Our city police air unit watches crowds, road accidents and searches from above, and carries its aircraft in ordinary patrol cars.
We request a design for a six-rotor surveillance drone with a stabilised camera.

1. Volume is 120 a year. This is a middle-priced product: cost matters, but not at the expense of safe flight.
2. Span over the turning rotors is at most 1.6 m. Take-off mass with camera is at most 8 kg.
3. For the car, every piece must fit a box of 500 × 500 × 400 mm. Officers make it ready and change batteries without tools from a kit, and must not be able to put it together wrongly.
4. It hovers for 24 minutes with the camera, drawing about 700 W, on our stock battery: 22.2 V, 16 Ah, 195 × 80 × 70 mm, 1.9 kg.
5. It lifts 1 kg under the belly, camera and mount included, on our usual four M3 fixings on a 45 mm square.
6. Our camera is 64 × 22 × 42 mm and 87 g. It must turn 130° to either side, look from straight down to 20° up, and keep its horizon through 35° of bank. Parked on level ground, it stays 40 mm clear of the floor wherever it points.
7. Any rotor position must take a gust load of 42 N along the rotor's axis without lasting damage.
8. With full payload it survives a level touchdown at 1 m/s on a smooth floor.
9. It flies in light rain, and the battery and flight electronics stay dry.
10. Command (2.4 GHz), telemetry (915 MHz) and picture (5.8 GHz) must reach 2 km over open ground, to our existing ground station.
11. An officer can disarm the rotors at the aircraft as well as from the transmitter.

The designer's answer:

## What the brief asks in numbers

I aim at 6.3 kg at take-off, but my sum of the pieces comes to 7.0 kg, so I size with that. With 1 kg in place of the 0.29 kg gimbal and camera it is 7.7 kg, or 75.5 N. The gust puts 42 N at a motor 500 mm from the centre.

## Arms that come off

The box limits the blade more than the span does. At 1.6 m span, six 500 mm propellers would fit in flight but not with any room in a 500 mm box. I take 444 mm propellers with motors 500 mm from the centre: span 1,444 mm, and 56 mm between neighbouring tips.

Folding arms lose. From joint to pod edge an arm is 350 mm long. Folded up from the arm plane, 245 mm above the floor, it reaches 595 mm; folded sideways it lies across the next root, 189 mm away. So the arms plug in. With its blade turned across, an arm packs in 390 × 444 mm, and the body in 378 × 360 × 339 mm.

Each joint is a 32 mm spigot, 30 mm deep in its socket, drawn home by an M42 × 1.5 collar turned by hand. The gust gives 42 N × 311 mm = 13 N m here. Two lands about 19 mm apart carry it, at some 0.7 kN each. Clockwise arms have their key below and anticlockwise ones on top, so neither enters the other's socket. Power and signal begin to connect as the arm is pushed in, just before the collar's thread engages.

Socket, spigot and collar are turned 7075-T6. The arm is 35 × 1 mm 6061-T6 tube. Just beyond the spigot's tail it sees 42 N × 266 mm / 883 mm³ = 13 MPa.

## A metal box inside a plastic body

The body could carry the arms itself, but a moulded nylon shell would creep and flex at the joints. Instead, a 1.52 mm deck and a 2.28 mm belly plate, 47.5 mm apart, are the chords of a box, and six cast A356 brackets are its webs. Each bracket turns the gust into about 42 × 433 / 47.5 = 380 N of push and pull in the plates.

A 4 mm rib would see 42 N × 384 mm / 223 mm³ = 72 MPa beside the hoop that holds the socket. Where hoop and rib meet I estimate that it would see up to 160 MPa, if the shell gives no help, against a yield of 185 MPa. That margin is thin, so the rib is 5 mm thick. This brings the stress to 58 MPa beside the hoop, and to about 160 × 4 / 5 = 128 MPa where they meet.

The shell is rotomoulded PA6: 120 a year will not pay for a large injection tool, and one hollow moulding gives the round body with all six stubs. Damp nylon grows about 0.7 %, or 2.4 mm over the 348 mm between opposite stub screws. So the shell is conditioned before it is machined and bonded.

Plates are laser-cut, which needs no tool. Pods are blown polycarbonate fairings. They carry no thrust, because the motor stands on a metal seat pinned in the tube.

## Lift and hover

I count on 24.5 N from each bought outrunner and propeller. Six give 147 N, 1.9 times the full-payload weight. But they would then draw 6 × 15 = 90 A, all that the main plug is rated for, so the flight controller caps the current at 75 A. Thrust goes with power to the ⅔, which leaves 147 × (75 / 90)^⅔ = 130 N, 1.7 times the weight.

At full thrust a motor takes 15 A × 22.2 V = 333 W. At 85 % efficiency and 5,000 rpm that is 0.54 N m, against a peak of 0.6. In hover, 700 W / 6 at about 3,400 rpm gives 0.28 N m, against 0.35 rated. At 320 rpm/V the motor could run to 7,100 rpm unloaded, so voltage is not the limit. Direct drive needs no reducer.

Ideal hover power at 7.0 kg over 0.93 m² of disc is 377 W, so 700 W asks for 54 % overall efficiency. The battery holds 355 Wh; using 80 % gives 24 minutes.

## Battery high, camera low

Under the belly, the 70 mm pack would need a housing more than 40 mm deeper than the 27 mm box there, with longer legs to match. I strap it to the deck under the dome, where it is changed from above. The dome hinges at the tail and locks at the nose with a quarter turn of a coin.

The gimbal hangs below from four rubber balls, with two loose pins to catch it if the balls let go. Three hollow-shaft motors turn it directly, rated 0.05 N m and 0.1 N m peak:

- Roll and pitch: about 0.2 kg held 10 mm out of balance needs 0.02 N m. Reaching 360°/s in 0.05 s adds about 0.02 N m.
- Yaw: gravity does not load it when level, and the same start needs about 0.03 N m.

Each motor has two small bearings. Two links are 3 mm sheet and the camera's cradle is 1.9 mm, each bent once.

## Legs that spring from end to end

Four struts clamped at the belly would store about 3 J before yielding. At 1 m/s the landing brings ½ × 7.7 × 1² = 3.9 J, and more as the aircraft sinks. So each pair of legs is one 8 × 1.5 mm 7075 bow, pivoted in two forks, and its middle bends too. A foot yields at about 185 N and 19 mm, so four store ½ × 185 × 0.019 × 4 = 7 J. The touchdown needs about 5 J.

## Rain and radio

The dome squeezes a 5 mm foam gasket by 1.5 mm, and an upstand 3 mm high stands behind it. Each arm joint has an O-ring, and the pods drain through vents. Two 13 mm cable ways lead from the body's floor into the belly box, which its hatch leaves open from below. So silicone sealant fills these ways round their leads, but for a 3 mm breathing hole beside the radios' leads: the flight controller's barometer must feel the outside air, and the body has no other vent. It also closes the cases of the command receiver and the telemetry radio in that box, along their seams and round plug and antenna jack. The polycarbonate dome lets the satellite receiver sit under its crown. The three radio antennas hang outside the belly box, below the metal plates.

## Wiring

Battery current passes an anti-spark plug, which is also the isolator, to a distribution board. Six 16 AWG pairs run from there through the joint plugs and tubes to 40 A controllers in the pods. Motor feeds have no fuse, since a blown one could drop the aircraft. Gimbal leads pass through the hollow shafts. Loops of slack let the belly box and gimbal come down.

## Building and servicing

Shell and belly plate are bonded first. Brackets, sockets, legs, boards and deck follow, with plate and deck screwed tight before the sockets' glue sets. Then come the radios, the sealing of their plugs and of the cable ways, the yaw motor on its rubber balls, the antenna leads and the sealing of their jacks, the belly box and the rest of the gimbal. Arms are built in a jig that holds key and motor seat square. In service, an arm changes by hand and the whole gimbal comes out through a hatch in the box.

## Check against the brief

1. Volume: met, with processes that suit 120 a year. Price: not costed.
2. Span: met, 1,444 mm. Mass: 7.0 kg summed, above my aim of 6.3 kg but within the 8 kg; to be weighed.
3. Packing: met, largest side 444 mm. Arms fit by hand, the dome needs a coin, and keys stop wrong arms. Nothing warns of a collar left half tight, so proof against wrong assembly is missed, and the collars stay on the officer's checklist. Each joint needs a switch that lets the rotors arm only with its collar fully home. Its place at the collar and its wiring have to be worked out.
4. Hover: 24 minutes by calculation, with no reserve beyond the unused 20 %; to be tested. With 1 kg aboard I expect about 21.
5. Payload: to be tested; I expect 1.7 times the weight in thrust under the current cap. The 45 mm square lies 13.5 mm up inside the belly box, so a payload's mount must pass the 76 × 80 mm hatch. I have still to ask the air unit whether its usual mounts do.
6. Camera: travel and floor clearance are met: 150° to either side, 90° down, 35° up, 40° of roll, and about 50 mm off the floor at the worst angle. Ahead, the belly box stays out of the picture, but at 20° up the front rotors and pods show in it, and a test flight has to show how much they disturb. To the side the need is missed even with the aircraft level. Turned 130° to one side and tilted 20° up, the lens sits 45 mm below the belly box's edge and 116 mm inside it. The edge then stands only 21° up and hides most of the picture's upper half. Looking toward the low side of a 35° bank, it needs all 35° of upward tilt to reach the horizon; 30° would stop 5° below it. Even so the need is missed on that side too, because the edge of the belly box cuts into the view. The camera must hang lower, on longer legs, by an amount still to be worked out.
7. Gust: to be tested; 128 MPa estimated against 185.
8. Touchdown: to be tested; 5 J against 7 J. A landing at 2 m/s bends the bows, and a tilted one loads fewer feet.
9. Rain: to be tested. The body is sealed from above and at the cable ways in its floor, but for a 3 mm breathing hole that faces down. The cases of the command receiver and telemetry radio in the belly box are sealed too. The hatch leaves the video transmitter and gimbal controller there open from below, and the gimbal motors are not sealed. Whether a coating on their boards is enough for flight in rain has to be worked out before release.
10. Radio reach: to be tested.
11. Disarming: missed at the aircraft while the propellers turn. There is a switch at the tail and one on the transmitter, both to be tested, but the tail switch lies inside the ring of propellers, so while these turn only the transmitter's is safe to use. The officer also needs a hand-held stop button, with its receiver aboard, that works from outside the ring, but only while the aircraft stands on the ground. Its radio link, and how the aircraft knows that it has landed, have to be worked out.

Two more weak spots remain. Under the 75 A cap the main plug still runs at 83 % of its rating, and a heating test has to show whether that is low enough. And I estimate arm vibrations at 33 to 51 Hz, which the rotors pass on the way to hover at 57 Hz, and a body vibration at 72 to 76 Hz near full throttle. The first frame needs a tap test.

Four changes are not in the model that follows, and all four hold up its release:

1. Work out and draw the collar switches.
2. Choose the stop button and its receiver.
3. Hang the camera lower, on longer legs.
4. Protect the video transmitter, gimbal controller and gimbal motors from rain, with a coating if that proves enough.

design.py (build123d, millimetres) builds the pieces and their assembly, and ends with product, the parts list, where each made piece names the folder of its shop programs. Its other words: bodies: what moves as one, the first standing still; joins: how the copies of a body hold; joints: a tree, each at 0 in the pose drawn; after: joints that move first; holds_by: the pair that keeps a setting, or hand, or load; stops: copies that meet at the end of a range; cables: drawn only; order: each copy with the way it comes from, and how far; show: about six seconds of the product at work; slings: cloth or cord fast to two bodies; carries: the load of its use; yearly: how many are made in a year; spec: the ratings, loads, sizes and flows of such a product; drives: what moves each axis; tools: tool points with their payload; balances: it walks, flies, swims or balances. Part 1 of 3:

FILE: design.py
"""Police surveillance hexacopter: domed body, six plug-in arms, skids and a three-axis camera gimbal."""
import math
from functools import cache

from build123d import *
from build123d.topology.shape_core import SkipClean


# ---------------------------------------------------------------- layout
ARMS, ARM_Z, MOTOR_R = 6, 245, 500
ARM_ANGLES = [360 / ARMS * k for k in range(ARMS)]
ROTORS = ["right", "rear right", "rear left", "left", "front left", "front right"]
BLADE_ANGLES = [94, 141, 16, 85, 152, 34]
THIN, SHEET, STOUT, PLATE, THICK = 1.52, 1.9, 2.28, 3.04, 4.76
M4_CLEAR, M3_CLEAR, M3_CLOSE, M25_CLEAR, M25_CLOSE, M2_CLEAR, CLINCH_HOLE = 4.5, 3.4, 3.2, 2.9, 2.6, 2.4, 4.2
PIN_PRESS = 0.02  # what a dowel's hole is reamed under
GLUE = 0.4  # on the diameter; a flat bond line is a quarter of it

# ---------------------------------------------------------------- body and dome, heights from the arm plane
# The shell's sizes are those of moisture-conditioned nylon (ISO 1110): it is conditioned before it is machined and bonded
WALL = 3
BODY_R, SIDE_R, KEEL_R, BELLY_Z, LAND_Z = 143, 70, 42, -60, 35
UPSTAND_D, UPSTAND_TOP, UPSTAND_ROOT = 242, 38, 1  # round the opening, behind the gasket: it turns rain away
STRIKE_Y, STRIKE_BLEND = -119.5, 20  # the upstand's flat at the nose, under whose rounded root the lock's tongue bears
FLOOR_OPENING, HEAD_WAY = 158, 6.5  # the belly plate closes them, so that no screw clamps nylon
STUB_D, STUB_END, STUB_BLEND, STUB_BORE, STUB_DEPTH = 43, 183, 10, 38.5, 46
DOME_TOP, CROWN_R, CROWN_ANGLE, RIM_R = 94, 225, 27, 68
DOME_T = 1.75
GASKET_OD, GASKET_ID, GASKET_T, GASKET_SQUEEZE = 267, 258, 5, 1.5  # soft EPDM foam, about 10 kPa when squeezed so far
RING_OD, RING_ID = 266, 232  # a flat ring keeps the dome's rim round and lies on the gasket
RING_Z = LAND_Z + GASKET_T - GASKET_SQUEEZE
RIM_Z = RING_Z + THIN + GLUE / 4  # the dome's trimmed edge is pressed down into its glue
LOCK_AT, LOCK_D, LOCK_L, LOCK_HEAD, LOCK_SQUARE = 40, 8, 10, 11, 4.2  # rise of its axis, barrel, head, drive
LOCK_NUT = (11, 2)  # across flats and high
TONGUE_W, TONGUE_GRIP = 10, 7  # its width and its reach under the strike
WING_W, WING_L, WING_ANGLE, WING_R = 11, 7.5, 28, 3  # its leading edge is bent down, to gather a dome that stands 6 open
HINGE_Y, HINGE_Z, HINGE_W, HINGE_EAR, DOME_OPENS = 140, 41, 30, 5, 100  # hinge at the tail, outside the gasket
HINGE_R, HINGE_HOLE, HINGE_PLAY, SPOT_D = 4, 3.3, 0.4, 6.4
HINGE_SCREW_RISE, HINGE_SCREW_TURNS, HINGE_SEAT = 17.5, (-3, 3), 3.5
LUG_SCREW_RISE, LUG_SCREW_TURNS, LUG_SEAT = 36, (-14, 14), 3.2
SADDLE_RISES, SADDLE_TURN, SADDLE_T = (29, 43), 18, 3.5
STAY_D, STAY_EYE, STAY_SCREW, STAY_TURN = 1.5, 0.8, 2, 70  # cord that is taut when the dome stands open; its lower eye points along the pull
STAY_LAY = [(-56, 56, 66), (4, 0, 66), (-42, -72, 62)]
LAMP_D, SWITCH_D, SWITCH_TURN = 8, 8, 10  # tail lamp and safety switch

# ---------------------------------------------------------------- arm joint, lengths from the joint face
JOINT_X = 189
THREAD_D, THREAD_P, THREAD_L = 42, 1.5, 5.8  # M42 x 1.5
SPIGOT_D, SPIGOT_L, SPIGOT_PLAY, WIRE_BORE = 32, 30, 0.04, 27  # 32 H7/f7
SOCKET_L, SOCKET_BODY, SOCKET_DEPTH, NOSE_D = 69, 39, 33.5, 30
FLANGE_D, FLANGE_T, NECK_L, BOND_L = 40, 2, 4.5, 40
TAIL_BORE, TAIL_STEP = 30.2, 24
SEAL_D, SEAL_CORD, SEAL_W, SEAL_Z = 29.5, 1.5, 2.15, -25
RELIEF_D, RELIEF_FROM, RELIEF_TO, RELIEF_RAMP = 32.8, -9.5, -17, 1.5  # the O-ring passes the key slot's end and the screw holes without touching them
DRAG_D, DRAG_SQUEEZE = 40, 0.16  # a greased O-ring between flange and collar, whose drag keeps the collar from shaking loose
KEY_D, KEY_L, KEY_Z, KEY_SLOT_W, KEY_SLOT_DEPTH = 3, 5, -8.5, 3.1, 10.5  # the key finds its slot before the plug's pins touch
KEY_TURNS = (0, 180)  # clockwise arms have their key below and anticlockwise ones on top, so that neither enters the other's socket
CLOCK_D, CLOCK_L, CLOCK_R, CLOCK_WAY = 2, 4, 11.9, 2.1  # a pin in line with the key clocks each half of the connector
CLOCK_SOCKET_Z, CLOCK_SPIGOT_Z = -36, -21.5
COLLAR_D, COLLAR_FROM, COLLAR_TO, COLLAR_RELIEF, COLLAR_BORE = 49, -5.5, 4, 2.15, 35.3
FLUTES, FLUTE_D, FLUTE_DEPTH = 16, 6.35, 0.7  # shallow, as a grip for the fingers
CROSS_SCREW, STUB_SCREW_Z, ROOT_SCREW_Z = 2.5, -15, 17
SLEEVE_STRAIGHT, SLEEVE_END, SLEEVE_TIP_D, SLEEVE_DRAFT = 22, 56, 37.4, 0.55
TUBE_D, TUBE_WALL, TUBE_L = 35, 1, 275
TAIL_D = TUBE_D - 2 * TUBE_WALL - GLUE
PLUG_L, PLUG_FLANGE, PLUG_PINS = 10, 1.5, 7

# ---------------------------------------------------------------- pod, motor and propeller, heights from the arm plane
POD_D, POD_BOTTOM, POD_TOP, POD_EDGE = 77, -26, 22.5, 4
POD_WALL, POD_MOUTH, POD_BLEND = 1.4, 60, 5
POD_NECK, POD_NECK_D, POD_NECK_BORE = 47, 38, 35.32  # its neck, drilled 1 25/64 inch, laps over the tube's end
VENT_W, VENT_L, VENT_Y, DRIVER_WAY = 3.4, 24, 19, 7  # they drain the pod, and a key reaches the motor's screws through the round ones
TUBE_END = JOINT_X + NECK_L + TUBE_L - MOTOR_R
MOTOR_Z, SEAT_T, SEAT_W, SEAT_TIP = 4, 3, 30, 14  # the seat is a channel that plugs into the tube and carries the motor alone
SEAT_TAIL, SEAT_TAIL_D, SEAT_BORE, SEAT_SHOULDER, SEAT_WEB = 25, 32.8, 30.4, 1.5, 2.5
CHANNEL_W, CHANNEL_R, SEAT_HOLE, SEAT_WAY, SEAT_WAY_Z = 25, 5, 10, 12, -6
SEAT_ROOT = TUBE_END + SEAT_SHOULDER
SEAT_PIN_X, SEAT_PIN_D, SEAT_PIN_L = -41, 3, 36  # a dowel from below through pod, tube and seat sets the thrust upright and backs the glue
MOTOR_D, MOTOR_H, MOTOR_PCD, MOTOR_HUB_H, SHAFT_D = 56, 26, 25, 29.5, 4  # four M3 on a 25 mm circle
SLOTS, POLES, SPOKE_PAIRS = 24, 28, 3
MOTOR_BEARINGS_Z = (2, 17)
PROP_SCREW_PITCH, PROP_HUB_T, PROP_HUB_W, PROP_PLATE_T = 12, 4, 17, 1.21  # two M3, 12 mm apart
BLADE = [  # radius, chord, pitch angle, thickness, lead, drop
    (12, 17, 0, 3.8, 0, 0), (24, 17, 2, 3.8, 0, 0), (38, 20, 10, 3.8, 0.5, 0.3), (56, 30, 22, 3.6, 1, 1.5), (76, 42, 17, 3.4, 0, 3.5),
    (110, 40, 12, 3, 0.5, 3), (150, 34, 9, 2.4, 0.5, 1.5), (190, 27, 7, 1.8, 1, 0.5), (212, 22, 6, 1.4, 1, 0), (222, 13, 6, 1, -1, 0)]
AEROFOIL = [(0.5, 0), (0.42, 0.28), (0.15, 0.5), (-0.2, 0.38), (-0.5, 0)]  # shares of chord and thickness
ESC, ESC_PAD, ESC_PAD_SIZE, ESC_PAD_Z = (34, 22, 7), 1.5, (26, 11), -2.5  # on edge against the seat's flank
ESC_Y, ESC_Z = SEAT_W / 2 + ESC_PAD, MOTOR_Z - ESC[1] / 2
PHASE_Y, PHASE_PITCH = -19, 4

# ---------------------------------------------------------------- inside the body, heights from the arm plane
DECK_Z, DECK_D, DECK_SCREW_R = -12.5, 212, 100  # deck and belly plate are the chords of a box, and six cast brackets are its webs
FOOT_SCREWS, FOOT_H, BOSS_D, BOSS_H = (61, 73), 13, 8, 11
HOOP_X, HOOP_L, HOOP_D = JOINT_X - SOCKET_L, 24, 34
HOOP_SWELL, HOOP_BLEND = 4, 4  # the hoop's underside swells toward its inner end, where the rib bears on it
RIB_T, RIB_TOP, RIB_HEEL, RIB_TOE, RIB_BLEND = 5, -16, -57, 138, 0.8
RIB_KNEE, RIB_KNEE_R = (128, -28), 20  # it keeps the rib deep under the hoop
TIE_R, TIE_Y, TIE_W, TIE_T, TIE_H, TIE_HOLE = 108, 10.4, 2.5, 1, 4, 3.5
LOOM_Y, LOOM_Z = (5.7, 8.4), RIB_TOP - TIE_H / 2  # power pair and signal lead pass either side of the rib
SPACER_H, MAIN_SPACER_H = 12, 30
BATTERY, PAD_T = (195, 80, 70), 3  # the pad holds the pack above the heads of the deck's screws
BATTERY_Z = DECK_Z + THIN + PAD_T
STRAP_X, STRAP_W, STRAP_T = 54, 20, 1.2
MAIN_PLUG_Y, MAIN_PLUG, MAIN_PLUG_SCREWS, MAIN_FLANGE, MAIN_LEAD_X = 60, (22, 11), 31, 5, 5.5  # XT90 panel socket
BOARD_SQUARE, BOARD_POST, BOARD_T, BOARD_D = 45, 10, 1.6, 104  # M3 on a 45 mm square
BOARD_Z = BELLY_Z - STOUT + BOARD_POST
BOARD_TOP, MAIN_Z = BOARD_Z + BOARD_T, BOARD_Z + MAIN_SPACER_H + MAIN_FLANGE
BOARD_TAB, BOARD_MAIN_Y, BOARD_ARM_R, BOARD_ARM_Y = (23, 60), 54, 45, 2.5
FEED, FEED_NOSE, FEED_BASE, FEED_H = (5.2, 10.2), (4, 9, 6), 4.3, 18  # XT30, pins 5 apart
BOARD_PLUGS = {"controller": (0, -36), "gimbal": (-36, -21), "lamp": (33, 19)}
PAYLOAD_PINS = [(BOARD_PLUGS["gimbal"][0] + side * 3.96 / 2, BOARD_PLUGS["gimbal"][1]) for side in (1, -1)]  # JST VH
SHELF_Z, SHELF_W, TAPE_T = BOARD_TOP + SPACER_H, 54, 3
PILOT, PORT_Z = (38, 56, 13), 5
PILOT_Z = SHELF_Z + THIN + TAPE_T
PORT, PORT_PLUG_L, PLUG_GRIP = (8, 4, 4), 7, 0.04  # side-entry sockets of 1.25 pitch
PORTS = {  # the way that each socket faces, and its place along that side
    "right": (0, -10), "rear right": (0, 20), "rear left": (180, -20), "left": (180, -10), "front left": (180, 20), "front right": (0, -20),
    "receiver": (0, 0), "telemetry": (0, 10), "gimbal": (180, 10), "power": (270, 0), "satellite": (90, -6), "switch": (90, 6)}
WAY_D, DECK_WAY, GIMBAL_WAY, RADIO_WAY = 16, (24, 66), (-57, -33), (57, 33)
GPS_D, GPS_H = 50, 13

# ---------------------------------------------------------------- belly and legs, heights from the floor
BELLY_TOP = ARM_Z + BELLY_Z
BELLY_UNDER = BELLY_TOP - STOUT
BOX_W, BOX_L, BOX_R, BOX_DRAFT, BOX_EDGE = 172, 170, 14, 3, 4
BOX_T, BOX_SCATTER, BOX_GAP = 1.5, 0.1, 1  # what the draw leaves of 2 mm sheet, how much more it may leave, and the gap that lets the screws seat on their posts
BOX_POST, BOX_POSTS = 28, [(x, y) for x in (-72, 72) for y in (-52, 52)]
BOX_DEPTH = BOX_POST - STOUT + BOX_T
ROD_D, ROD_WALL, STRUT_Y = 8, 1.5, 70
STRUT_TOP, STRUT_FLAT, STRUT_R, STRUT_BEND = 177, 35, 130, 84  # each strut is one bow from skid to skid, which springs along its whole length
SKID_L, TEE_D, TEE_L, TEE_H, CAP_L = 356, 11.4, 22, 20, 13
SKID_Z = TEE_D / 2
BLOCK_X, BLOCK, BLOCK_SLOT, BLOCK_ROOF = 60, (16, 20, 12), 8.4, 2  # the bow pivots in two forks, so that it prises no screw
BLOCK_HOLES = [(-4.5, 7.1), (4.5, -7.1)]
BLOCKS = [(i * BLOCK_X, j * STRUT_Y) for j in (-1, 1) for i in (-1, 1)]
BLOCK_SCREWS = [(x + dx, y + dy) for x, y in BLOCKS for dx, dy in BLOCK_HOLES]
PIVOT_Z = STRUT_TOP - STRUT_R + math.sqrt(STRUT_R ** 2 - (BLOCK_X - STRUT_FLAT) ** 2)
MODULE_SQUARE, MODULE_W, MODULE_POST = 30.5, 37, 8  # M3 on a 30.5 mm square
VIDEO_AT, GIMBAL_BOARD_AT = (59, -25), (-59, 2)
TELEMETRY, TELEMETRY_Y, RECEIVER, RECEIVER_Y = (48, 26, 10), 47, (36, 20, 9), 22  # under the belly plate, behind the gimbal
RADIO_PORT_Y, RADIO_PORT_Z, RADIO_JACK = -5, 6, 4
ANTENNA_Y, ANTENNA_Z, ANTENNA_D, ANTENNA_L, ANTENNA_OUT, STUD_L = -24, 170, 8, 84, 6.5, 7
REAR_ANTENNA_X, REAR_ANTENNA_Z = 36, 167
NOTCH_W, NOTCH_Z = 11, 159
HATCH, HATCH_R, HATCH_Y = (76, 80), 8, -33  # the whole gimbal comes out through it, and it airs the transmitter

# ---------------------------------------------------------------- gimbal; x and y from the yaw axis, heights from the floor
YAW_Y, YAW_POSE, CAMERA_Z = -46, -12, 100.5
YAW_RANGE, ROLL_RANGE, PITCH_RANGE = (-152, 152), (-42, 42), (-92, 37)  # to the stops; the controller keeps 2 degrees off them
DAMPER_POST, DAMPER_GAP, DAMPER_NECK, DAMPER_EAR, DAMPER_LIP = 16, 10.5, 6.5, 7, 1.4
DAMPERS = [(x, y) for x in (-27, 27) for y in (-16, 16)]
KEEPER_D, KEEPER_NECK, KEEPER_HEAD, KEEPER_T, KEEPER_SLACK = 3, 2.3, 9, 1, 1.5  # loose headed pins through two opposite balls catch the gimbal if these let go
KEEPER_FINGER_L, KEEPER_FINGER_T = 4.5, 0.6
MOUNT_SCREWS = [(x, y) for x in (-BOARD_SQUARE / 2, BOARD_SQUARE / 2) for y in (0, BOARD_SQUARE)]
TOP_PLATE_Z = BELLY_TOP - DAMPER_POST - THIN
YAW_FACE = TOP_PLATE_Z - DAMPER_GAP
CASE_D, CASE_L, CASE_PCD, CASE_PILOT, CASE_BACK = 30, 13, 24, 19, 24
HUB_D, HUB_GAP, HUB_PCD, HUB_PILOT, HOLLOW = 17.5, 2.2, 13.5, 9, 7
HUB_L, PILOT_PLAY, GIMBAL_BEARING = PLATE + HUB_GAP, 0.2, (9, 14, 3)
LINER_L, LINER_WALL = 12, 0.5  # slit, so that it goes round the lead once the plug has passed
STOP_R, STOP_D, STOP_L, STOP_EAR, ROLL_STOP, PITCH_STOP = 12, 2, 8, 4, 0, -90  # a dowel beside the hub, and two ears on the next link
YAW_STOP_R, YAW_STOP_L = 15.5, 7  # a post ahead of the yaw hub, and a lug on its spacer
TRIM_T, COVER_L, COVER_BORE, COVER_END, COVER_ROUND, COVER_SCREW_R = 2.5, 14.5, 26.5, 2.5, 3.5, 9
COVER_WAY, COVER_WAY_Z = 7, 6  # the leads' plugs pass every way, and slit grommets go in after them
MICRO_PLUG, MICRO_DEPTH, MICRO_SOCKET, ENCODER_T = (5.2, 3.2, 4), 2, (6.5, 4), 1.2
LINK_W, LINK_BEND, LINK_WAY = 18, 4, 7
YAW_ARM_TOP = YAW_FACE - HUB_L - PLATE
ROLL_FACE, PITCH_FACE, PITCH_Y = 31, -27, -8
YAW_WAY_Z, ROLL_WAY_Y = 131, 11.5
CAMERA, CAMERA_X, LENS_D, LENS_X, LENS_Z = (64, 22, 42), 19, 25, 17, 4
DISPLAY, DISPLAY_AT = (20, 20), (-17, 7)
CAMERA_PORT, CAMERA_PORT_Z, CAMERA_PLUG = (7, 3, 5), -13, (8, 12, 4.5)  # socket in its side, for a flat right-angle plug
CLAMP_X, CLAMP_LEG, CLAMP_BAR, CLAMP_GAP = 15, 5, 3, 0.5
CLAMP_SCREW_Z = CAMERA[2] / 2 + 0.2 + CLAMP_LEG / 2

CUT = Mode.SUBTRACT
UP, DOWN = (Align.CENTER, Align.CENTER, Align.MIN), (Align.CENTER, Align.CENTER, Align.MAX)


# ---------------------------------------------------------------- geometry that the pieces share
def polar(radius, angle):
    return radius * math.cos(math.radians(angle)), radius * math.sin(math.radians(angle))


def bolt_circle(pcd, count=4, start=45):
    return [polar(pcd / 2, start + 360 * k / count) for k in range(count)]


def square(side, at=(0, 0)):
    return [(at[0] + i * side / 2, at[1] + j * side / 2) for i in (-1, 1) for j in (-1, 1)]


def turned(point, angle):
    return tuple(Vector(*point).rotate(Axis.Z, angle))[:2]


def place(frame, *point):
    return list((frame * Pos(*point)).position)


def way(frame, *direction):
    return list((frame * Pos(*direction)).position - frame.position)


def section(*points):
    """Half the section of a round piece, as (radius, height)."""
    with BuildSketch(Plane.XZ) as half:
        with BuildLine():
            Polyline(*points, close=True)
        make_face()
    return half.sketch


def dome_point(rise, depth=0):
    """Radius and height on the dome's shoulder, where its normal rises by that angle, depth under its skin."""
    return Vector(0, DOME_TOP - CROWN_R) + Vector(polar(CROWN_R - RIM_R, 90 - CROWN_ANGLE)) + Vector(polar(RIM_R - depth, rise))


def on_dome(rise, side, depth=0):
    """A plane on the dome's centre line, at the nose (side -1) or the tail (1), its z pointing out."""
    point, (out, up) = dome_point(rise, depth), polar(1, rise)
    return Plane((0, side * point.X, point.Y), (1, 0, 0), (0, side * out, up))


def waist_point(rise, depth=0):
    """Radius and height on the body's side, where its normal rises by that angle, depth under its skin."""
    return Vector(BODY_R - SIDE_R, 0) + Vector(polar(SIDE_R - depth, rise))


def on_tail(turn, rise=0, depth=0):
    """A place on the body's side, so many degrees round from the tail, its z pointing out."""
    return Rot(0, 0, turn) * Pos(0, *tuple(waist_point(rise, depth))[:2]) * Rot(rise - 90, 0, 0)


def hinge_screws(depth=0):
    return [on_tail(turn, HINGE_SCREW_RISE, depth) for turn in HINGE_SCREW_TURNS]


def tail_holes():
    return [(on_tail(0), LAMP_D + 0.2), (on_tail(SWITCH_TURN), SWITCH_D + 0.2), *[(screw, M3_CLEAR) for screw in hinge_screws()]]


def lug_screws(depth=0):
    return [Rot(0, 0, turn) * on_dome(LUG_SCREW_RISE, 1, depth).location for turn in LUG_SCREW_TURNS]


def angle_section(plane, corner, first, second, thickness, radius):
    """The section of a sheet bent square: its outer corner, and the signed lengths of its two legs."""
    (u, v), i, j = corner, math.copysign(thickness, first), math.copysign(thickness, second)
    with BuildSketch(plane) as bent:
        with BuildLine():
            Polyline((u, v), (u + first, v), (u + first, v + j), (u + i, v + j), (u + i, v + second), (u, v + second), close=True)
        make_face()
        fillet(bent.vertices().sort_by_distance((u + i, v + j, 0))[0], radius)
        fillet(bent.vertices().sort_by_distance((u, v, 0))[0], radius + thickness)
    return bent.sketch


def strut_path():
    """Both ends of a bow's right bend, its foot and the middle of its skid, as (x, z)."""
    enter, down = Vector(STRUT_FLAT, STRUT_TOP), Vector(polar(1, -STRUT_BEND))
    leave = enter - (0, STRUT_R) + Vector(polar(STRUT_R, 90 - STRUT_BEND))
    skid = leave + down * ((SKID_Z - leave.Y) / down.Y)
    return enter, leave, skid - down * SKID_Z, skid


def port(name):
    """The mouth of one of the flight controller's sockets, its z pointing out."""
    facing, along = PORTS[name]
    return Rot(0, 0, facing) * Plane((PILOT[facing // 90 % 2] / 2, along, PORT_Z), (0, 1, 0), (1, 0, 0)).location


STRIKE = on_dome(LOCK_AT, -1).to_local_coords(Vector(0, STRIKE_Y - UPSTAND_ROOT, LAND_Z + UPSTAND_ROOT))
LOCK_BITE = STRIKE - (0, 0, WALL + UPSTAND_ROOT + 0.15)
LOCK_NUTS = [DOME_T + 0.2, DOME_T + 0.2 + LOCK_NUT[1] + STAY_EYE]  # depths under the skin; the stay's eye lies between them
SKID_X = strut_path()[-1].X
MODULE_POSTS = square(MODULE_SQUARE, VIDEO_AT) + square(MODULE_SQUARE, GIMBAL_BOARD_AT)
MOUNT_POSTS = [(x, YAW_Y + y) for x, y in MOUNT_SCREWS]
MAIN_POSTS = [(side * MAIN_PLUG_SCREWS / 2, MAIN_PLUG_Y) for side in (-1, 1)]
BOARD_POSTS = square(BOARD_SQUARE) + MAIN_POSTS
BRACKET_SCREWS = [polar(r, a) for a in ARM_ANGLES for r in FOOT_SCREWS]
DECK_SCREWS = [polar(DECK_SCREW_R, a) for a in ARM_ANGLES]


# ---------------------------------------------------------------- body
def upstand(depth=0):
    """The upstand's outline, depth under its skin."""
    with BuildSketch() as outline:
        Circle(UPSTAND_D / 2 - depth)
        with Locations((0, STRIKE_Y + depth)):
            Rectangle(UPSTAND_D, WALL, align=(Align.CENTER, Align.MAX), mode=CUT)
        fillet(outline.vertices().group_by(Axis.Y)[0], STRIKE_BLEND - depth)
    return outline.sketch


@cache
def body_form(depth=0, stub_end=STUB_END, top=UPSTAND_TOP):
    """The body with its six blended stubs and its upstand as one solid, depth under its skin."""
    centre, side = Vector(BODY_R - SIDE_R, 0), SIDE_R - depth
    dip = math.degrees(math.asin((BELLY_Z + KEEL_R) / (SIDE_R - KEEL_R)))
    keel = (BODY_R - SIDE_R + polar(SIDE_R - KEEL_R, dip)[0], BELLY_Z + depth)
    bilge = tuple(centre + polar(side, dip))[:2]
    land = (centre.X + math.sqrt(side ** 2 - (LAND_Z - depth) ** 2), LAND_Z - depth)
    with BuildPart() as form:
        with BuildSketch(Plane.YZ):
            with BuildLine():
                RadiusArc(keel, bilge, depth - KEEL_R)
                RadiusArc(bilge, land, -side)
                Polyline(land, (0, land[1]), (0, keel[1]), keel)
            make_face()
        revolve(axis=Axis.Z)
        for angle in ARM_ANGLES:
            with BuildSketch(Plane(polar(BODY_R - SIDE_R, angle), (0, 0, -1), polar(1, angle))):
                Circle(STUB_D / 2 - depth)
        extrude(amount=stub_end - centre.X)
        fillet(form.edges().filter_by(GeomType.BSPLINE), STUB_BLEND + depth)
        with BuildSketch(Plane.XY.offset(land[1])):
            add(upstand(depth))
        extrude(amount=top - land[1])
        fillet(form.faces().filter_by(Plane.XY).sort_by(Axis.Z)[-2].inner_wires()[0].edges(), UPSTAND_ROOT + depth)
    return form.part


def make_body_shell():
    with BuildPart() as shell:
        add(body_form())
        add(body_form(WALL, STUB_END + WALL, UPSTAND_TOP + WALL), mode=CUT)
        mouths = [Plane(polar(STUB_END, angle), (0, 0, -1), polar(1, angle)) for angle in ARM_ANGLES]
        with Locations(*mouths):
            Cylinder(STUB_BORE / 2, STUB_DEPTH, align=DOWN, mode=CUT)
        with Locations(*[mouth.offset(STUB_SCREW_Z + JOINT_X - STUB_END) for mouth in mouths]):
            Cylinder(M25_CLOSE / 2, STUB_D + 1, rotation=(90, 0, 0), mode=CUT)
        with BuildSketch(Plane.XY.offset(BELLY_Z)):
            Circle(FLOOR_OPENING / 2)
            with Locations(*BLOCK_SCREWS):
                Circle(HEAD_WAY / 2)
        extrude(amount=2 * WALL, mode=CUT)
        for spot, d in tail_holes():
            with BuildSketch(Plane(spot)):
                Circle(d / 2)
        with SkipClean():
            extrude(amount=2 * WALL, both=True, clean=False, mode=CUT)
    return shell.part


@cache
def dome_form(depth=0, foot=RIM_Z):
    """The dome as a solid, depth under its skin."""
    top, shoulder = (0, DOME_TOP - depth), tuple(dome_point(90 - CROWN_ANGLE, depth))[:2]
    rim = tuple(dome_point(math.degrees(math.asin((foot - dome_point(0).Y) / (RIM_R - depth))), depth))[:2]
    with BuildPart() as form:
        with BuildSketch(Plane.XZ):
            with BuildLine():
                RadiusArc(top, shoulder, CROWN_R - depth)
                RadiusArc(shoulder, rim, RIM_R - depth)
                Polyline(rim, (0, foot), top)
            make_face()
        revolve(axis=Axis.Z)
    return form.part


def make_dome():
    with BuildPart() as dome:
        add(dome_form())
        add(dome_form(DOME_T, RIM_Z - 1), mode=CUT)
        with Locations(on_dome(LOCK_AT, -1)):
            Cylinder(LOCK_D / 2 + 0.1, 6, mode=CUT)
        with Locations(*lug_screws()):
            Cylinder(M3_CLEAR / 2, 6, mode=CUT)
    return dome.part


def make_rim_ring():
    """With it the lock's pull cannot draw the dome's nose in, nor the gasket lift its sides."""
    with BuildPart() as ring:
        with BuildSketch():
            Circle(RING_OD / 2)
            Circle(RING_ID / 2, mode=CUT)
        extrude(amount=THIN)
    return ring.part


def make_dome_gasket():
    with BuildPart() as gasket:
        with BuildSketch():
            Circle(GASKET_OD / 2)
            Circle(GASKET_ID / 2, mode=CUT)
        extrude(amount=GASKET_T)
    return gasket.part


def make_hinge_bracket():
    """Sits on the body's shoulder; its two ears stand up behind the gasket."""
    pin = Vector(HINGE_Y, HINGE_Z)
    with BuildPart() as bracket:
        with BuildSketch(Plane.YZ):
            with BuildLine():
                Polyline(waist_point(10, 2), waist_point(10, -3), pin + (HINGE_R, 0), pin - (HINGE_R, 0), waist_point(27), waist_point(27, 2), close=True)
            make_face()
            with Locations(pin):
                Circle(HINGE_R)
                Circle(HINGE_HOLE / 2, mode=CUT)
        extrude(amount=HINGE_W / 2, both=True)
        Torus(BODY_R - SIDE_R, SIDE_R, mode=CUT)
        with Locations((0, HINGE_Y, HINGE_Z - HINGE_R - HINGE_PLAY)):
            Box(HINGE_W - 2 * HINGE_EAR, 4 * HINGE_R, 3 * HINGE_R, align=UP, mode=CUT)
        with Locations(*hinge_screws(-HINGE_SEAT)):
            Cylinder(SPOT_D / 2, 6, align=UP, mode=CUT)
            Cylinder(M3_CLEAR / 2, 6, align=DOWN, mode=CUT)
    return bracket.part


def make_hinge_lug():
    """Its knuckle lies between the bracket's ears; its saddle spreads the pull of the open dome."""
    pin, (low, high) = Vector(HINGE_Y, HINGE_Z), SADDLE_RISES
    with BuildPart() as lug:
        with BuildSketch(Plane.YZ.rotated((0, 0, -SADDLE_TURN))):
            with BuildLine():
                RadiusArc(dome_point(high, -SADDLE_T), dome_point(low, -SADDLE_T), RIM_R + SADDLE_T)
                Polyline(dome_point(low, -SADDLE_T), dome_point(low, 2), dome_point(high, 2), dome_point(high, -SADDLE_T))
            make_face()
        revolve(axis=Axis.Z, revolution_arc=2 * SADDLE_TURN)
        with BuildSketch(Plane.YZ):
            with BuildLine():
                Polyline(dome_point(low + 1, 1), pin + (0, -2), pin + polar(HINGE_R - 0.1, 55), dome_point(high - 2, -2.5), dome_point(high - 2, 1), close=True)
            make_face()
            with Locations(pin):
                Circle(HINGE_R)
                Circle(HINGE_HOLE / 2, mode=CUT)
        extrude(amount=HINGE_W / 2 - HINGE_EAR - HINGE_PLAY, both=True)
        add(dome_form(), mode=CUT)
        with Locations(*lug_screws(-LUG_SEAT)):
            Cylinder(SPOT_D / 2, 6, align=UP, mode=CUT)
            Cylinder(M3_CLEAR / 2, 6, align=DOWN, mode=CUT)
    return lug.part


def make_lid_stay():
    """From its eye under a deck screw, slack over the battery, to its eye on the lock."""
    eyes = [(Pos(*DECK_SCREWS[STAY_SCREW], DECK_Z + THIN) * Rot(0, 0, STAY_TURN), M4_CLEAR), (on_dome(LOCK_AT, -1, LOCK_NUTS[1]).location * Rot(0, 0, 180), LOCK_D + 0.2)]
    ends = [Plane(place(eye, bore + 1, 0, STAY_EYE), z_dir=way(eye, 1, 0, 0)) for eye, bore in eyes]
    with BuildPart() as stay:
        with BuildLine():
            FilletPolyline(ends[0].origin, ends[0].offset(16).origin, *STAY_LAY, ends[1].offset(16).origin, ends[1].origin, radius=8)
        with BuildSketch(ends[0]):
            Circle(STAY_D / 2)
        sweep()
        for eye, bore in eyes:
            with BuildSketch(Plane(eye)):
                Circle(bore / 2 + 2)
                Rectangle(bore + 2.5, 3, align=(Align.MIN, Align.CENTER))
                Circle(bore / 2, mode=CUT)
            extrude(amount=STAY_EYE)
    return stay.part


def make_lock_housing():
    with BuildPart() as housing:
        revolve(section((3.3, 1.2), (LOCK_HEAD / 2 - 1, 1.2), (LOCK_HEAD / 2, 0.4), (LOCK_HEAD / 2, 0), (LOCK_D / 2, 0), (LOCK_D / 2, -LOCK_L), (2.6, -LOCK_L), (2.6, -0.5), (3.3, -0.5)), Axis.Z)
    return housing.part


def make_lock_core():
    """Coin slot outside, a square for the tongue inside."""
    with BuildPart() as core:
        revolve(section((0, 1.2), (3.25, 1.2), (3.25, -0.48), (2.55, -0.48), (2.55, -LOCK_L - 0.05), (3.5, -LOCK_L - 0.05), (3.5, LOCK_BITE.Z), (0, LOCK_BITE.Z)), Axis.Z)
        with Locations((0, 0, LOCK_BITE.Z)):
            Box(LOCK_SQUARE, LOCK_SQUARE, SHEET - 0.2, align=DOWN)
        with Locations((0, 0, LOCK_BITE.Z - SHEET)):
            Cylinder(3 / 2, 6.5, align=UP, mode=CUT)  # M3
        with Locations((0, 0, 1.2)):
            Box(7, 1.2, 2.4, mode=CUT)
    return core.part


TONGUE_TIP = LOCK_BITE.Y - TONGUE_GRIP


def tongue_leg():
    with BuildSketch() as leg:
        Circle(TONGUE_W / 2)
        Rectangle(TONGUE_W, -TONGUE_TIP, align=(Align.CENTER, Align.MAX))
        fillet(leg.vertices().group_by(Axis.Y)[0].sort_by(Axis.X)[-1], WING_R)
        Rectangle(LOCK_SQUARE + 0.3, LOCK_SQUARE + 0.3, mode=CUT)
    return leg.sketch


def wing():
    """The flat of the tongue's wing, from the end of its bend toward -x."""
    with BuildSketch() as flat:
        with Locations((0, TONGUE_TIP)):
            Rectangle(WING_L, WING_W, align=(Align.MAX, Align.MIN))
        fillet(flat.vertices().group_by(Axis.X)[0], WING_R)
    return flat.sketch


def make_lock_tongue():
    """Its wing runs under the strike and draws the dome down on its gasket; its bite is set by bending it."""
    bend = Pos(-TONGUE_W / 2, 0, -SHEET)
    with BuildPart() as tongue:
        extrude(tongue_leg(), SHEET)
        with BuildSketch(Plane.YZ.offset(-TONGUE_W / 2)):
            with Locations((TONGUE_TIP, 0)):
                Rectangle(WING_W, SHEET, align=Align.MIN)
        revolve(axis=Axis(bend.position, (0, -1, 0)), revolution_arc=WING_ANGLE)
        with BuildSketch(Plane(bend * Rot(0, -WING_ANGLE, 0) * Pos(0, 0, SHEET))):
            add(wing())
        extrude(amount=SHEET)
    return tongue.part


def make_tail_lamp():
    with BuildPart() as lamp:
        revolve(section((0, 4), (3, 3.5), (5.5, 1.5), (5.5, 0), (LAMP_D / 2, 0), (LAMP_D / 2, -14), (0, -14)), Axis.Z)
    return lamp.part


# ---------------------------------------------------------------- decks and brackets
def bracket_form(bore):
    """The bracket as cast: foot, boss and hoop on one rib."""
    inner, outer = FOOT_SCREWS
    with BuildPart() as form:
        with BuildSketch(Plane.XZ) as rib:
            with BuildLine():
                Polyline((inner - 1, BELLY_Z + FOOT_H), (inner - 1, RIB_HEEL), (outer, RIB_HEEL), RIB_KNEE, (RIB_TOE, RIB_TOP), (DECK_SCREW_R, RIB_TOP), close=True)
            make_face()
            fillet(rib.vertices().sort_by_distance((*RIB_KNEE, 0))[0], RIB_KNEE_R)
        extrude(amount=RIB_T / 2, both=True)
        with BuildSketch(Plane.XY.offset(BELLY_Z)):
            SlotCenterPoint(((inner + outer) / 2, 0), (outer, 0), BOSS_D)
        extrude(amount=FOOT_H)
        fillet(form.edges(Select.NEW), RIB_BLEND)
        with Locations((DECK_SCREW_R, 0, DECK_Z)):
            Cylinder(BOSS_D / 2, BOSS_H, align=DOWN)
        fillet(form.edges(Select.NEW), RIB_BLEND)
        for x, swell in ((HOOP_X, HOOP_SWELL), (HOOP_X + HOOP_L, 0)):
            with BuildSketch(Plane((x, 0, -swell / 2), Axis.Z.direction, Axis.X.direction)):
                Circle((HOOP_D + swell) / 2)
        loft()
        fillet(form.edges(Select.NEW), HOOP_BLEND)
        with Locations(Plane.YZ.offset(HOOP_X - HOOP_BLEND)):
            Cylinder(bore / 2, HOOP_L + HOOP_BLEND, align=UP, mode=CUT)
        with Locations((TIE_R, 0, RIB_TOP - TIE_H - TIE_T)):
            Cylinder(TIE_HOLE / 2, RIB_T + 2 * RIB_BLEND, rotation=(90, 0, 0), mode=CUT)
    return form.part


def make_wall_bracket():
    """Its hoop is bonded on a socket's nose; it takes the arm's moment into deck and belly plate, as a push and a pull. It is heat-treated to T6."""
    with BuildPart() as bracket:
        add(bracket_form(NOSE_D))
        with Locations(*[(x, 0, BELLY_Z) for x in FOOT_SCREWS]):
            Cylinder(4 / 2, FOOT_H - 3.5, align=UP, mode=CUT)  # M4
        with Locations((DECK_SCREW_R, 0, DECK_Z)):
            Cylinder(4 / 2, BOSS_H - 3, align=DOWN, mode=CUT)  # M4
    return bracket.part


def make_deck():
    with BuildPart() as deck:
        with BuildSketch():
            Circle(DECK_D / 2)
            with GridLocations(18, 0, 9, 1):
                SlotOverall(62, 10, rotation=90, mode=CUT)
            with GridLocations(2 * STRAP_X, BATTERY[1] + STRAP_T + 1, 2, 2):
                SlotOverall(STRAP_W + 5, 4, mode=CUT)
            with Locations(*[(i * x, j * y) for i in (-1, 1) for j in (-1, 1) for x, y in ((60, 55), (54, 67), (26, 80), (22, 91))]):
                SlotOverall(26, 5, mode=CUT)
            with Locations(*DECK_SCREWS):
                Circle(M4_CLEAR / 2, mode=CUT)
            with Locations((0, MAIN_PLUG_Y)):
                RectangleRounded(MAIN_PLUG[0] + 2, MAIN_PLUG[1] + 2, 1.5, mode=CUT)
            with Locations(DECK_WAY):
                Circle(WAY_D / 2, mode=CUT)
        extrude(amount=THIN)
    return deck.part


def make_shelf():
    with BuildPart() as shelf:
        with BuildSketch():
            RectangleRounded(SHELF_W, SHELF_W, 4.5)
            Circle(10, mode=CUT)
            with Locations(*square(BOARD_SQUARE)):
                Circle(M3_CLEAR / 2, mode=CUT)
        extrude(amount=THIN)
    return shelf.part


def make_battery_pad():
    with BuildPart() as pad:
        with BuildSketch():
            RectangleRounded(BATTERY[0] - 15, BATTERY[1] - 8, 6)
        extrude(amount=PAD_T)
    return pad.part


def make_damping_pad():
    with BuildPart() as pad:
        with BuildSketch():
            RectangleRounded(PILOT[0] - 2, SHELF_W - 4, 4)
            Circle(11, mode=CUT)
        extrude(amount=TAPE_T)
    return pad.part


def make_receiver_pad():
    with BuildPart() as pad:
        with BuildSketch():
            Circle(GPS_D / 2 - 1)
            Circle(GPS_D / 2 - 7, mode=CUT)
        extrude(amount=TAPE_T)
    return pad.part


def make_power_board():
    with BuildPart() as board:
        with BuildSketch() as outline:
            Circle(BOARD_D / 2)
            Rectangle(*BOARD_TAB, align=(Align.CENTER, Align.MIN))
            fillet(outline.vertices().filter_by(lambda v: v.Y > 10), 3)
            with Locations(*square(BOARD_SQUARE)):
                Circle(3.2 / 2, mode=CUT)
            with Locations((-MAIN_LEAD_X, BOARD_MAIN_Y), (MAIN_LEAD_X, BOARD_MAIN_Y)):
                Circle(4.4 / 2, mode=CUT)  # 10 AWG
            with Locations(*[turned((BOARD_ARM_R, side * BOARD_ARM_Y), angle) for angle in ARM_ANGLES for side in (-1, 1)]):
                Circle(1.8 / 2, mode=CUT)  # XT30
            with Locations(*PAYLOAD_PINS):
                Circle(1.7 / 2, mode=CUT)
        extrude(amount=BOARD_T)
    return board.part


# ---------------------------------------------------------------- arm
def socket_lines():
    """Outside and inside of the socket, each from its nose to the joint face."""
    nose, body, thread, bore, seat = (NOSE_D - GLUE) / 2, (STUB_BORE - GLUE) / 2, THREAD_D / 2, WIRE_BORE / 2, SPIGOT_D / 2
    outside = [(nose - 0.4, -SOCKET_L), (nose, 0.4 - SOCKET_L), (nose, -SOCKET_BODY), (body - 1, -SOCKET_BODY), (body, 1 - SOCKET_BODY),
               (body, -THREAD_L), (thread, -THREAD_L), (thread, -1), (thread - 1, 0)]
    inside = [(bore + 0.3, -SOCKET_L), (bore, 0.3 - SOCKET_L), (bore, -SOCKET_DEPTH), (seat, -SOCKET_DEPTH), (seat, -1.5), (seat + 0.6, 0)]
    return outside, inside


def relief_line():
    """The relief in the socket's seat, with a ramp at each end, from the joint face inward."""
    seat, relief = SPIGOT_D / 2, RELIEF_D / 2
    return [(seat, RELIEF_FROM + RELIEF_RAMP), (relief, RELIEF_FROM), (relief, RELIEF_TO), (seat, RELIEF_TO - RELIEF_RAMP)]


def make_arm_socket():
    outside, inside = socket_lines()
    with BuildPart() as socket:
        revolve(section(*outside, *inside[::-1]), Axis.Z)
        revolve(section(*relief_line()), Axis.Z, mode=CUT)
        with Locations((0, 0, STUB_SCREW_Z)):
            Cylinder(CROSS_SCREW / 2, THREAD_D, rotation=(90, 0, 0), mode=CUT)  # M2.5
        with Locations((THREAD_D / 2, 0, 0)):
            Box(THREAD_D / 2, KEY_SLOT_W, KEY_SLOT_DEPTH, align=DOWN, mode=CUT)
        with Locations((0, 0, CLOCK_SOCKET_Z)):
            Cylinder((CLOCK_D - PIN_PRESS) / 2, THREAD_D, rotation=(0, 90, 0), align=UP, mode=CUT)
    return socket.part


def spigot_lines():
    """Outside and inside of the spigot, each from its nose to its tail."""
    fit, tail, end = (SPIGOT_D - SPIGOT_PLAY) / 2, TAIL_D / 2, NECK_L + BOND_L
    outside = [(fit - 0.6, -SPIGOT_L), (fit, 1 - SPIGOT_L), (fit, 0), (FLANGE_D / 2, 0), (FLANGE_D / 2, FLANGE_T - 0.3), (FLANGE_D / 2 - 0.3, FLANGE_T), (TUBE_D / 2, FLANGE_T),
               (TUBE_D / 2, NECK_L), (tail, NECK_L), (tail, end - 1), (tail - 0.4, end)]
    inside = [(WIRE_BORE / 2 + 0.3, -SPIGOT_L), (WIRE_BORE / 2, 0.3 - SPIGOT_L), (WIRE_BORE / 2, TAIL_STEP), (TAIL_BORE / 2, TAIL_STEP + 2), (TAIL_BORE / 2, end)]
    return outside, inside


def make_arm_spigot():
    outside, inside = spigot_lines()
    with BuildPart() as spigot:
        revolve(section(*outside, *inside[::-1]), Axis.Z)
        with BuildSketch(Plane.XY.offset(SEAL_Z)):
            Circle(SPIGOT_D / 2)
            Circle(SEAL_D / 2, mode=CUT)
        extrude(amount=SEAL_W / 2, both=True, mode=CUT)
        with Locations((0, 0, ROOT_SCREW_Z)):
            Cylinder(CROSS_SCREW / 2, TUBE_D, rotation=(90, 0, 0), mode=CUT)  # M2.5
        for d, z in ((KEY_D, KEY_Z), (CLOCK_D, CLOCK_SPIGOT_Z)):
            with Locations((0, 0, z)):
                Cylinder((d - PIN_PRESS) / 2, SPIGOT_D, rotation=(0, 90, 0), align=UP, mode=CUT)
    return spigot.part


def collar_lines():
    """Outside and inside of the collar, each from its mouth to its lip."""
    r, thread, relief, groove = COLLAR_D / 2, THREAD_D / 2, FLANGE_T - COLLAR_RELIEF, FLANGE_D / 2 + SEAL_CORD - DRAG_SQUEEZE
    outside = [(r - 0.8, COLLAR_FROM), (r, COLLAR_FROM + 0.8), (r, COLLAR_TO - 0.8), (r - 0.8, COLLAR_TO)]
    inside = [(thread + 0.3, COLLAR_FROM), (thread, COLLAR_FROM + 0.3), (thread, relief), (groove, relief), (groove, FLANGE_T), (COLLAR_BORE / 2, FLANGE_T), (COLLAR_BORE / 2, COLLAR_TO)]
    return outside, inside


def make_collar():
    outside, inside = collar_lines()
    with BuildPart() as collar:
        revolve(section(*outside, *inside[::-1]), Axis.Z)
        with PolarLocations((COLLAR_D + FLUTE_D) / 2 - FLUTE_DEPTH, FLUTES):
            Cylinder(FLUTE_D / 2, COLLAR_D, mode=CUT)
    return collar.part


def sleeve_form():
    """The flare at the arm's root, as moulded."""
    lean, bore = math.tan(math.radians(SLEEVE_DRAFT)), (TUBE_D + GLUE) / 2
    mouth, lip = bore + lean * (SLEEVE_END - NECK_L), STUB_D / 2 + 0.9

    def outside(z):
        return STUB_D / 2 + lean * (ROOT_SCREW_Z - z), z

    with BuildPart() as sleeve:
        with BuildSketch(Plane.XZ):
            with BuildLine():
                Polyline((SLEEVE_TIP_D / 2, SLEEVE_END), (bore, SLEEVE_END), (mouth, NECK_L), (lip, NECK_L), (lip - 0.1, NECK_L + 1.5), outside(NECK_L + 2.5), outside(SLEEVE_STRAIGHT))
                Spline(outside(SLEEVE_STRAIGHT), (SLEEVE_TIP_D / 2, SLEEVE_END), tangents=[(-lean, 1), (-0.05, 1)])
            make_face()
        revolve(axis=Axis.Z)
    return sleeve.part


def make_root_sleeve():
    with BuildPart() as sleeve:
        add(sleeve_form())
        with Locations((0, 0, ROOT_SCREW_Z)):
            Cylinder(M25_CLEAR / 2, STUB_D + 1, rotation=(90, 0, 0), mode=CUT)
    return sleeve.part


def make_arm_tube():
    with BuildPart() as tube:
        with BuildSketch():
            Circle(TUBE_D / 2)
            Circle(TUBE_D / 2 - TUBE_WALL, mode=CUT)
        extrude(amount=TUBE_L)
        with Locations((0, 0, ROOT_SCREW_Z - NECK_L)):
            Cylinder(M25_CLOSE / 2, TUBE_D + 1, rotation=(90, 0, 0), mode=CUT)
        with Locations((0, 0, TUBE_L + SEAT_PIN_X - TUBE_END)):
            Cylinder((SEAT_PIN_D + PIN_PRESS) / 2, TUBE_D + 1, rotation=(0, 90, 0), mode=CUT)
    return tube.part


@cache
def pod_form(depth=0, reach=POD_NECK):
    """A ball with a flat foot, its neck toward -x, depth under its skin."""
    with BuildPart() as form:
        with BuildSketch(Plane.YZ) as half:
            Circle(POD_D / 2 - depth)
            with Locations((0, POD_BOTTOM + depth)):
                Rectangle(POD_D, POD_TOP - POD_BOTTOM - 2 * depth, align=(Align.MIN, Align.MIN), mode=Mode.INTERSECT)
            fillet(half.vertices().group_by(Axis.Y)[0].sort_by(Axis.X)[-1], POD_EDGE - depth)
        revolve(axis=Axis.Z)
        Cylinder(POD_NECK_D / 2 - depth, reach, rotation=(0, 90, 0), align=DOWN)
        fillet(form.edges().filter_by(lambda e: -POD_D / 2 < e.bounding_box().max.X < -POD_D / 3 and e.bounding_box().size.X < 1), POD_BLEND + depth)
    return form.part


def make_motor_pod():
    with BuildPart() as pod:
        add(pod_form())
        add(pod_form(POD_WALL), mode=CUT)
        Cylinder(POD_NECK_BORE / 2, POD_NECK, rotation=(0, 90, 0), align=DOWN, mode=CUT)
        with Locations((0, 0, POD_TOP)):
            Cylinder(POD_MOUTH / 2, 2 * POD_WALL + 1, mode=CUT)
        with Locations((SEAT_PIN_X, 0)):
            Cylinder(M3_CLOSE / 2, POD_NECK_D, align=DOWN, mode=CUT)
        with BuildSketch(Plane.XY.offset(POD_BOTTOM)):
            with Locations(*bolt_circle(MOTOR_PCD)):
                Circle(DRIVER_WAY / 2)
            with GridLocations(0, 2 * VENT_Y, 1, 2):
                SlotOverall(VENT_L, VENT_W)
        extrude(amount=POD_WALL, mode=CUT)
    return pod.part


def make_controller_pad():
    with BuildPart() as pad:
        with BuildSketch():
            RectangleRounded(*ESC_PAD_SIZE, 2)
        extrude(amount=ESC_PAD)
    return pad.part


def seat_lines():
    """Outside and inside of the seat as turned, as (radius, x), each from the end of its tail."""
    end, tail, bore = TUBE_END - SEAT_TAIL, SEAT_TAIL_D / 2, SEAT_BORE / 2
    outside = [(tail - 0.4, end), (tail, end + 1), (tail, TUBE_END), (TUBE_D / 2, TUBE_END), (TUBE_D / 2, SEAT_TIP)]
    return outside, [(bore, end), (bore, SEAT_ROOT - SEAT_WEB)]


def make_motor_seat():
    outside, inside = seat_lines()
    with BuildPart() as seat:
        with BuildSketch():
            with BuildLine():
                Polyline(*[(x, r) for r, x in (*outside, (0, SEAT_TIP), (0, inside[-1][1]), *inside[::-1])], close=True)
            make_face()
        revolve(axis=Axis.X)
        with BuildSketch(Plane.YZ.offset(SEAT_ROOT)):
            Circle(TUBE_D)
            with Locations((0, MOTOR_Z)):
                Rectangle(SEAT_W, TUBE_D, align=(Align.CENTER, Align.MAX), mode=CUT)
        extrude(amount=SEAT_TIP - SEAT_ROOT, mode=CUT)
        with BuildSketch(Plane.XY.offset(MOTOR_Z - SEAT_T)):
            RectangleRounded(-2 * SEAT_ROOT, CHANNEL_W, CHANNEL_R)
        extrude(amount=-TUBE_D, mode=CUT)
        with Locations((0, 0, SEAT_WAY_Z)):
            Cylinder(SEAT_WAY / 2, -SEAT_PIN_X, rotation=(0, 90, 0), align=DOWN, mode=CUT)
        with Locations((SEAT_PIN_X, 0)):
            Hole((SEAT_PIN_D - PIN_PRESS) / 2)
        Hole(SEAT_HOLE / 2)
        with Locations(*bolt_circle(MOTOR_PCD)):
            Hole(M3_CLOSE / 2)
    return seat.part


def make_propeller_plate():
    with BuildPart() as plate:
        with BuildSketch():
            SlotCenterToCenter(PROP_SCREW_PITCH, 10)
            Circle(SHAFT_D / 2 + 0.1, mode=CUT)
            with GridLocations(PROP_SCREW_PITCH, 0, 2, 1):
                Circle(3.2 / 2, mode=CUT)
        extrude(amount=PROP_PLATE_T)
    return plate.part


def make_propeller(hand):
    """hand 1 turns anticlockwise seen from above, -1 clockwise."""
    stations = []
    for radius, chord, pitch, thick, lead, drop in BLADE:
        nose = Plane((radius, hand * lead, PROP_HUB_T / 2 - drop), (0, 1, 0), (1, 0, 0)).location * Rot(0, 0, hand * pitch)
        camber = min(pitch / 10, 1) * 0.03 * chord
        sides = [[place(nose, hand * u * chord, side * h * thick + camber * (1 - 4 * u * u), 0) for u, h in AEROFOIL] for side in (-1, 1)]
        stations.append(Face(Wire([Edge.make_spline([Vector(*p) for p in side]) for side in sides])))
    with BuildPart() as blade:
        loft(stations)
    with BuildPart() as propeller:
        with BuildSketch():
            RectangleRounded(2 * BLADE[0][0] + 8, PROP_HUB_W + 0.6, 4)
        extrude(amount=PROP_HUB_T)
        with PolarLocations(0, 2):
            add(blade.part)
        Hole(SHAFT_D / 2 + 0.02)
        with GridLocations(PROP_SCREW_PITCH, 0, 2, 1):
            Hole(3.2 / 2)
    return propeller.part

def make_motor_stator():
    """Base, bearing tube and laminated core."""
    with BuildPart() as stator:
        revolve(section((6.5, 0), (16, 0), (16, 6), (8.5, 6), (8.5, 13), (12, 13), (12, 10), (14, 10), (14, 20), (12, 20), (12, 16), (8.5, 16), (8.5, 22),
                        (6.5, 22), (6.5, 17), (5, 17), (5, 7), (6.5, 7)), Axis.Z)
        with BuildSketch(Plane.XY.offset(10)):
            with PolarLocations(18, SLOTS):
                Rectangle(9, 1.4)
            with PolarLocations(22.8, SLOTS):
                Rectangle(1.2, 4.6)
        extrude(amount=10)
        with Locations(*bolt_circle(MOTOR_PCD)):
            Cylinder(3 / 2, 6, align=UP, mode=CUT)  # M3
    return stator.part


def make_motor_winding():
    with BuildPart() as coil:
        with BuildSketch(Plane.YZ.offset(14.5)):
            with Locations((0, 15)):
                SlotOverall(15, 3.2, rotation=90)
            with Locations((0, 15)):
                Rectangle(1.4, 10, mode=CUT)
        extrude(amount=7.5)
    with BuildPart() as winding:
        with PolarLocations(0, SLOTS):
            add(coil.part)
        revolve(section((17, 6.5), (21.5, 6.5), (21.5, 8.5), (17, 8.5)), Axis.Z)
    return winding.part


def make_motor_bell():
    r = MOTOR_D / 2
    with BuildPart() as bell:
        revolve(section((r - 2, 7), (r, 7), (r, MOTOR_H - 1.5), (r - 1.5, MOTOR_H), (r - 5, MOTOR_H), (r - 5, MOTOR_H - 2.5), (r - 2, MOTOR_H - 2.5)), Axis.Z)
        revolve(section((SHAFT_D / 2, 23), (11, 23), (11, MOTOR_H), (9, MOTOR_H + 1), (9, MOTOR_HUB_H), (SHAFT_D / 2, MOTOR_HUB_H)), Axis.Z)
        with BuildSketch(Plane.XY.offset(MOTOR_H - 2.3)):
            with PolarLocations(9, SPOKE_PAIRS, 90):
                for splay in (-24, 24):
                    with Locations(Rot(0, 0, splay)):
                        Rectangle(16, 2.4, align=(Align.MIN, Align.CENTER))
        extrude(amount=2.1)
        with Locations((-PROP_SCREW_PITCH / 2, 0, MOTOR_HUB_H), (PROP_SCREW_PITCH / 2, 0, MOTOR_HUB_H)):
            Cylinder(3 / 2, 6, align=DOWN, mode=CUT)  # M3
    return bell.part


def make_motor_magnets():
    with BuildPart() as magnets:
        with BuildSketch(Plane.XY.offset(9)):
            Circle(MOTOR_D / 2 - 2)
            Circle(24, mode=CUT)
            with PolarLocations(24, POLES):
                Rectangle(3, 0.9, mode=CUT)
        extrude(amount=12)
    return magnets.part


def make_motor_shaft():
    """With its circlip under the lower bearing."""
    r = SHAFT_D / 2
    with BuildPart() as shaft:
        revolve(section((0, 0.4), (r, 0.4), (r, 1.35), (3.5, 1.35), (3.5, 1.95), (r, 1.95), (r, 36), (r - 0.5, 36.5), (0, 36.5)), Axis.Z)
    return shaft.part


def make_bearing(bore, outside, width):
    """A shielded ball bearing."""
    a, b, lip = bore / 2 + 0.02, outside / 2, (outside - bore) / 7
    with BuildPart() as bearing:
        revolve(section((a, 0), (a + lip, 0), (a + lip, 0.3), (b - lip, 0.3), (b - lip, 0), (b, 0), (b, width), (b - lip, width), (b - lip, width - 0.3),
                        (a + lip, width - 0.3), (a + lip, width), (a, width)), Axis.Z)
    return bearing.part


def make_speed_controller():
    """Potted in a finned case, with its leads moulded in; its back is z = 0."""
    with BuildPart() as esc:
        add(make_block(ESC))
        with Locations((0, 0, ESC[2])):
            with GridLocations(3.5, 0, 7, 1):
                Box(2, ESC[1], 1.5, align=DOWN, mode=CUT)
    return esc.part


ARM_CONTACTS = [(4, -4, 3.5), (4, 4, 3.5), (-4, -1.5, 1), (-4, 1.5, 1)]  # x, y, diameter: two power pins, two signal pins


def connector_body():
    """Its flange lies under z = 0; of its two keyways, one takes the clocking pin of each hand of arm."""
    with BuildPart() as body:
        Cylinder(WIRE_BORE / 2 - 0.05, PLUG_L, align=UP)
        with PolarLocations(CLOCK_R - 0.2, 2):
            Box(CLOCK_L, CLOCK_WAY, PLUG_L, align=(Align.MIN, Align.CENTER, Align.MIN), mode=CUT)
        Cylinder(NOSE_D / 2, PLUG_FLANGE, align=DOWN)
    return body.part


def make_arm_receptacle():
    with BuildPart() as receptacle:
        add(connector_body(), rotation=(180, 0, 0))
        for x, y, d in ARM_CONTACTS:
            with Locations((x, y, PLUG_FLANGE)):
                CounterSinkHole(d / 2, d / 2 + 0.6, 9, 60)
    return receptacle.part


def make_arm_plug():
    """Upside down, its power pins butt on the receptacle before the collar's thread starts."""
    with BuildPart() as plug:
        add(connector_body())
        for x, y, d in ARM_CONTACTS:
            with Locations((x, y, -PLUG_FLANGE)):
                Cylinder(d / 2, PLUG_PINS, align=DOWN)
        chamfer(plug.edges().group_by(Axis.Z)[0], 0.3)
    return plug.part


# ---------------------------------------------------------------- belly and legs
def make_belly_plate():
    """The body's floor, from which brackets, boards, legs and gimbal all take their height."""
    with BuildPart() as plate:
        with BuildSketch():
            RectangleRounded(BOX_W, BOX_L, BOX_R)
            with Locations(*BLOCK_SCREWS):
                Circle(M3_CLEAR / 2, mode=CUT)
            with Locations(*BRACKET_SCREWS):
                Circle(M4_CLEAR / 2, mode=CUT)
            with Locations(*BOARD_POSTS, *BOX_POSTS, *MODULE_POSTS, *MOUNT_POSTS):
                Circle(CLINCH_HOLE / 2, mode=CUT)
            with Locations(GIMBAL_WAY, RADIO_WAY):
                Circle(WAY_D / 2, mode=CUT)
        extrude(amount=STOUT)
    return plate.part


def box_form(past, depth=0):
    """The belly box as a solid, hanging from z = past, depth under its skin."""
    lean = math.tan(math.radians(BOX_DRAFT))
    with BuildPart() as form:
        for z in (past, depth - BOX_DEPTH):
            inset = depth - z * lean
            with BuildSketch(Plane.XY.offset(z)):
                RectangleRounded(BOX_W - 2 * inset, BOX_L - 2 * inset, BOX_R - inset)
        loft()
        fillet(form.edges().group_by(Axis.Z)[0], BOX_EDGE - depth)
    return form.part


def on_box(facing, half, along, height):
    """A place on the box's wall that stands so far from the middle at the rim, its z pointing out."""
    drop = BELLY_UNDER - height
    return Rot(0, 0, facing) * Pos(half - drop * math.tan(math.radians(BOX_DRAFT)), along, -drop) * Rot(0, 90 + BOX_DRAFT, 0)


BOX_NOTCHES = [(i, j * STRUT_Y) for i in (-1, 1) for j in (-1, 1)]  # side and y of each strut's way out
ANTENNA_SEATS = [on_box(0, BOX_W / 2, ANTENNA_Y, ANTENNA_Z), *[on_box(90, BOX_L / 2, side * REAR_ANTENNA_X, REAR_ANTENNA_Z) for side in (-1, 1)]]  # video, command, telemetry


def make_belly_box():
    with BuildPart() as box:
        add(box_form(-BOX_GAP))
        add(box_form(1, BOX_T), mode=CUT)
        with Locations(*[(side * BOX_W / 2, y, NOTCH_Z - BELLY_UNDER) for side, y in BOX_NOTCHES]):
            Box(20, NOTCH_W, BOX_DEPTH, align=UP, mode=CUT)
        with Locations(*ANTENNA_SEATS):
            Cylinder(ANTENNA_D / 2 + 0.1, 4 * BOX_T, mode=CUT)
        with BuildSketch(Plane.XY.offset(-BOX_DEPTH)):
            with Locations(*BOX_POSTS):
                Circle(M3_CLEAR / 2)
            with Locations((0, HATCH_Y)):
                RectangleRounded(*HATCH, HATCH_R)
        extrude(amount=BOX_T, mode=CUT)
    return box.part


def make_strut_block():
    """A fork, with its top at z = 0."""
    with BuildPart() as block:
        Box(*BLOCK, align=DOWN)
        with Locations((0, 0, -BLOCK_ROOF)):
            Box(BLOCK[0], BLOCK_SLOT, BLOCK[2], align=DOWN, mode=CUT)
        with Locations(*BLOCK_HOLES):
            Hole(3 / 2)  # M3
        with Locations((0, 0, PIVOT_Z - BELLY_UNDER)):
            Cylinder(M3_CLOSE / 2, BLOCK[1], rotation=(90, 0, 0), mode=CUT)
    return block.part
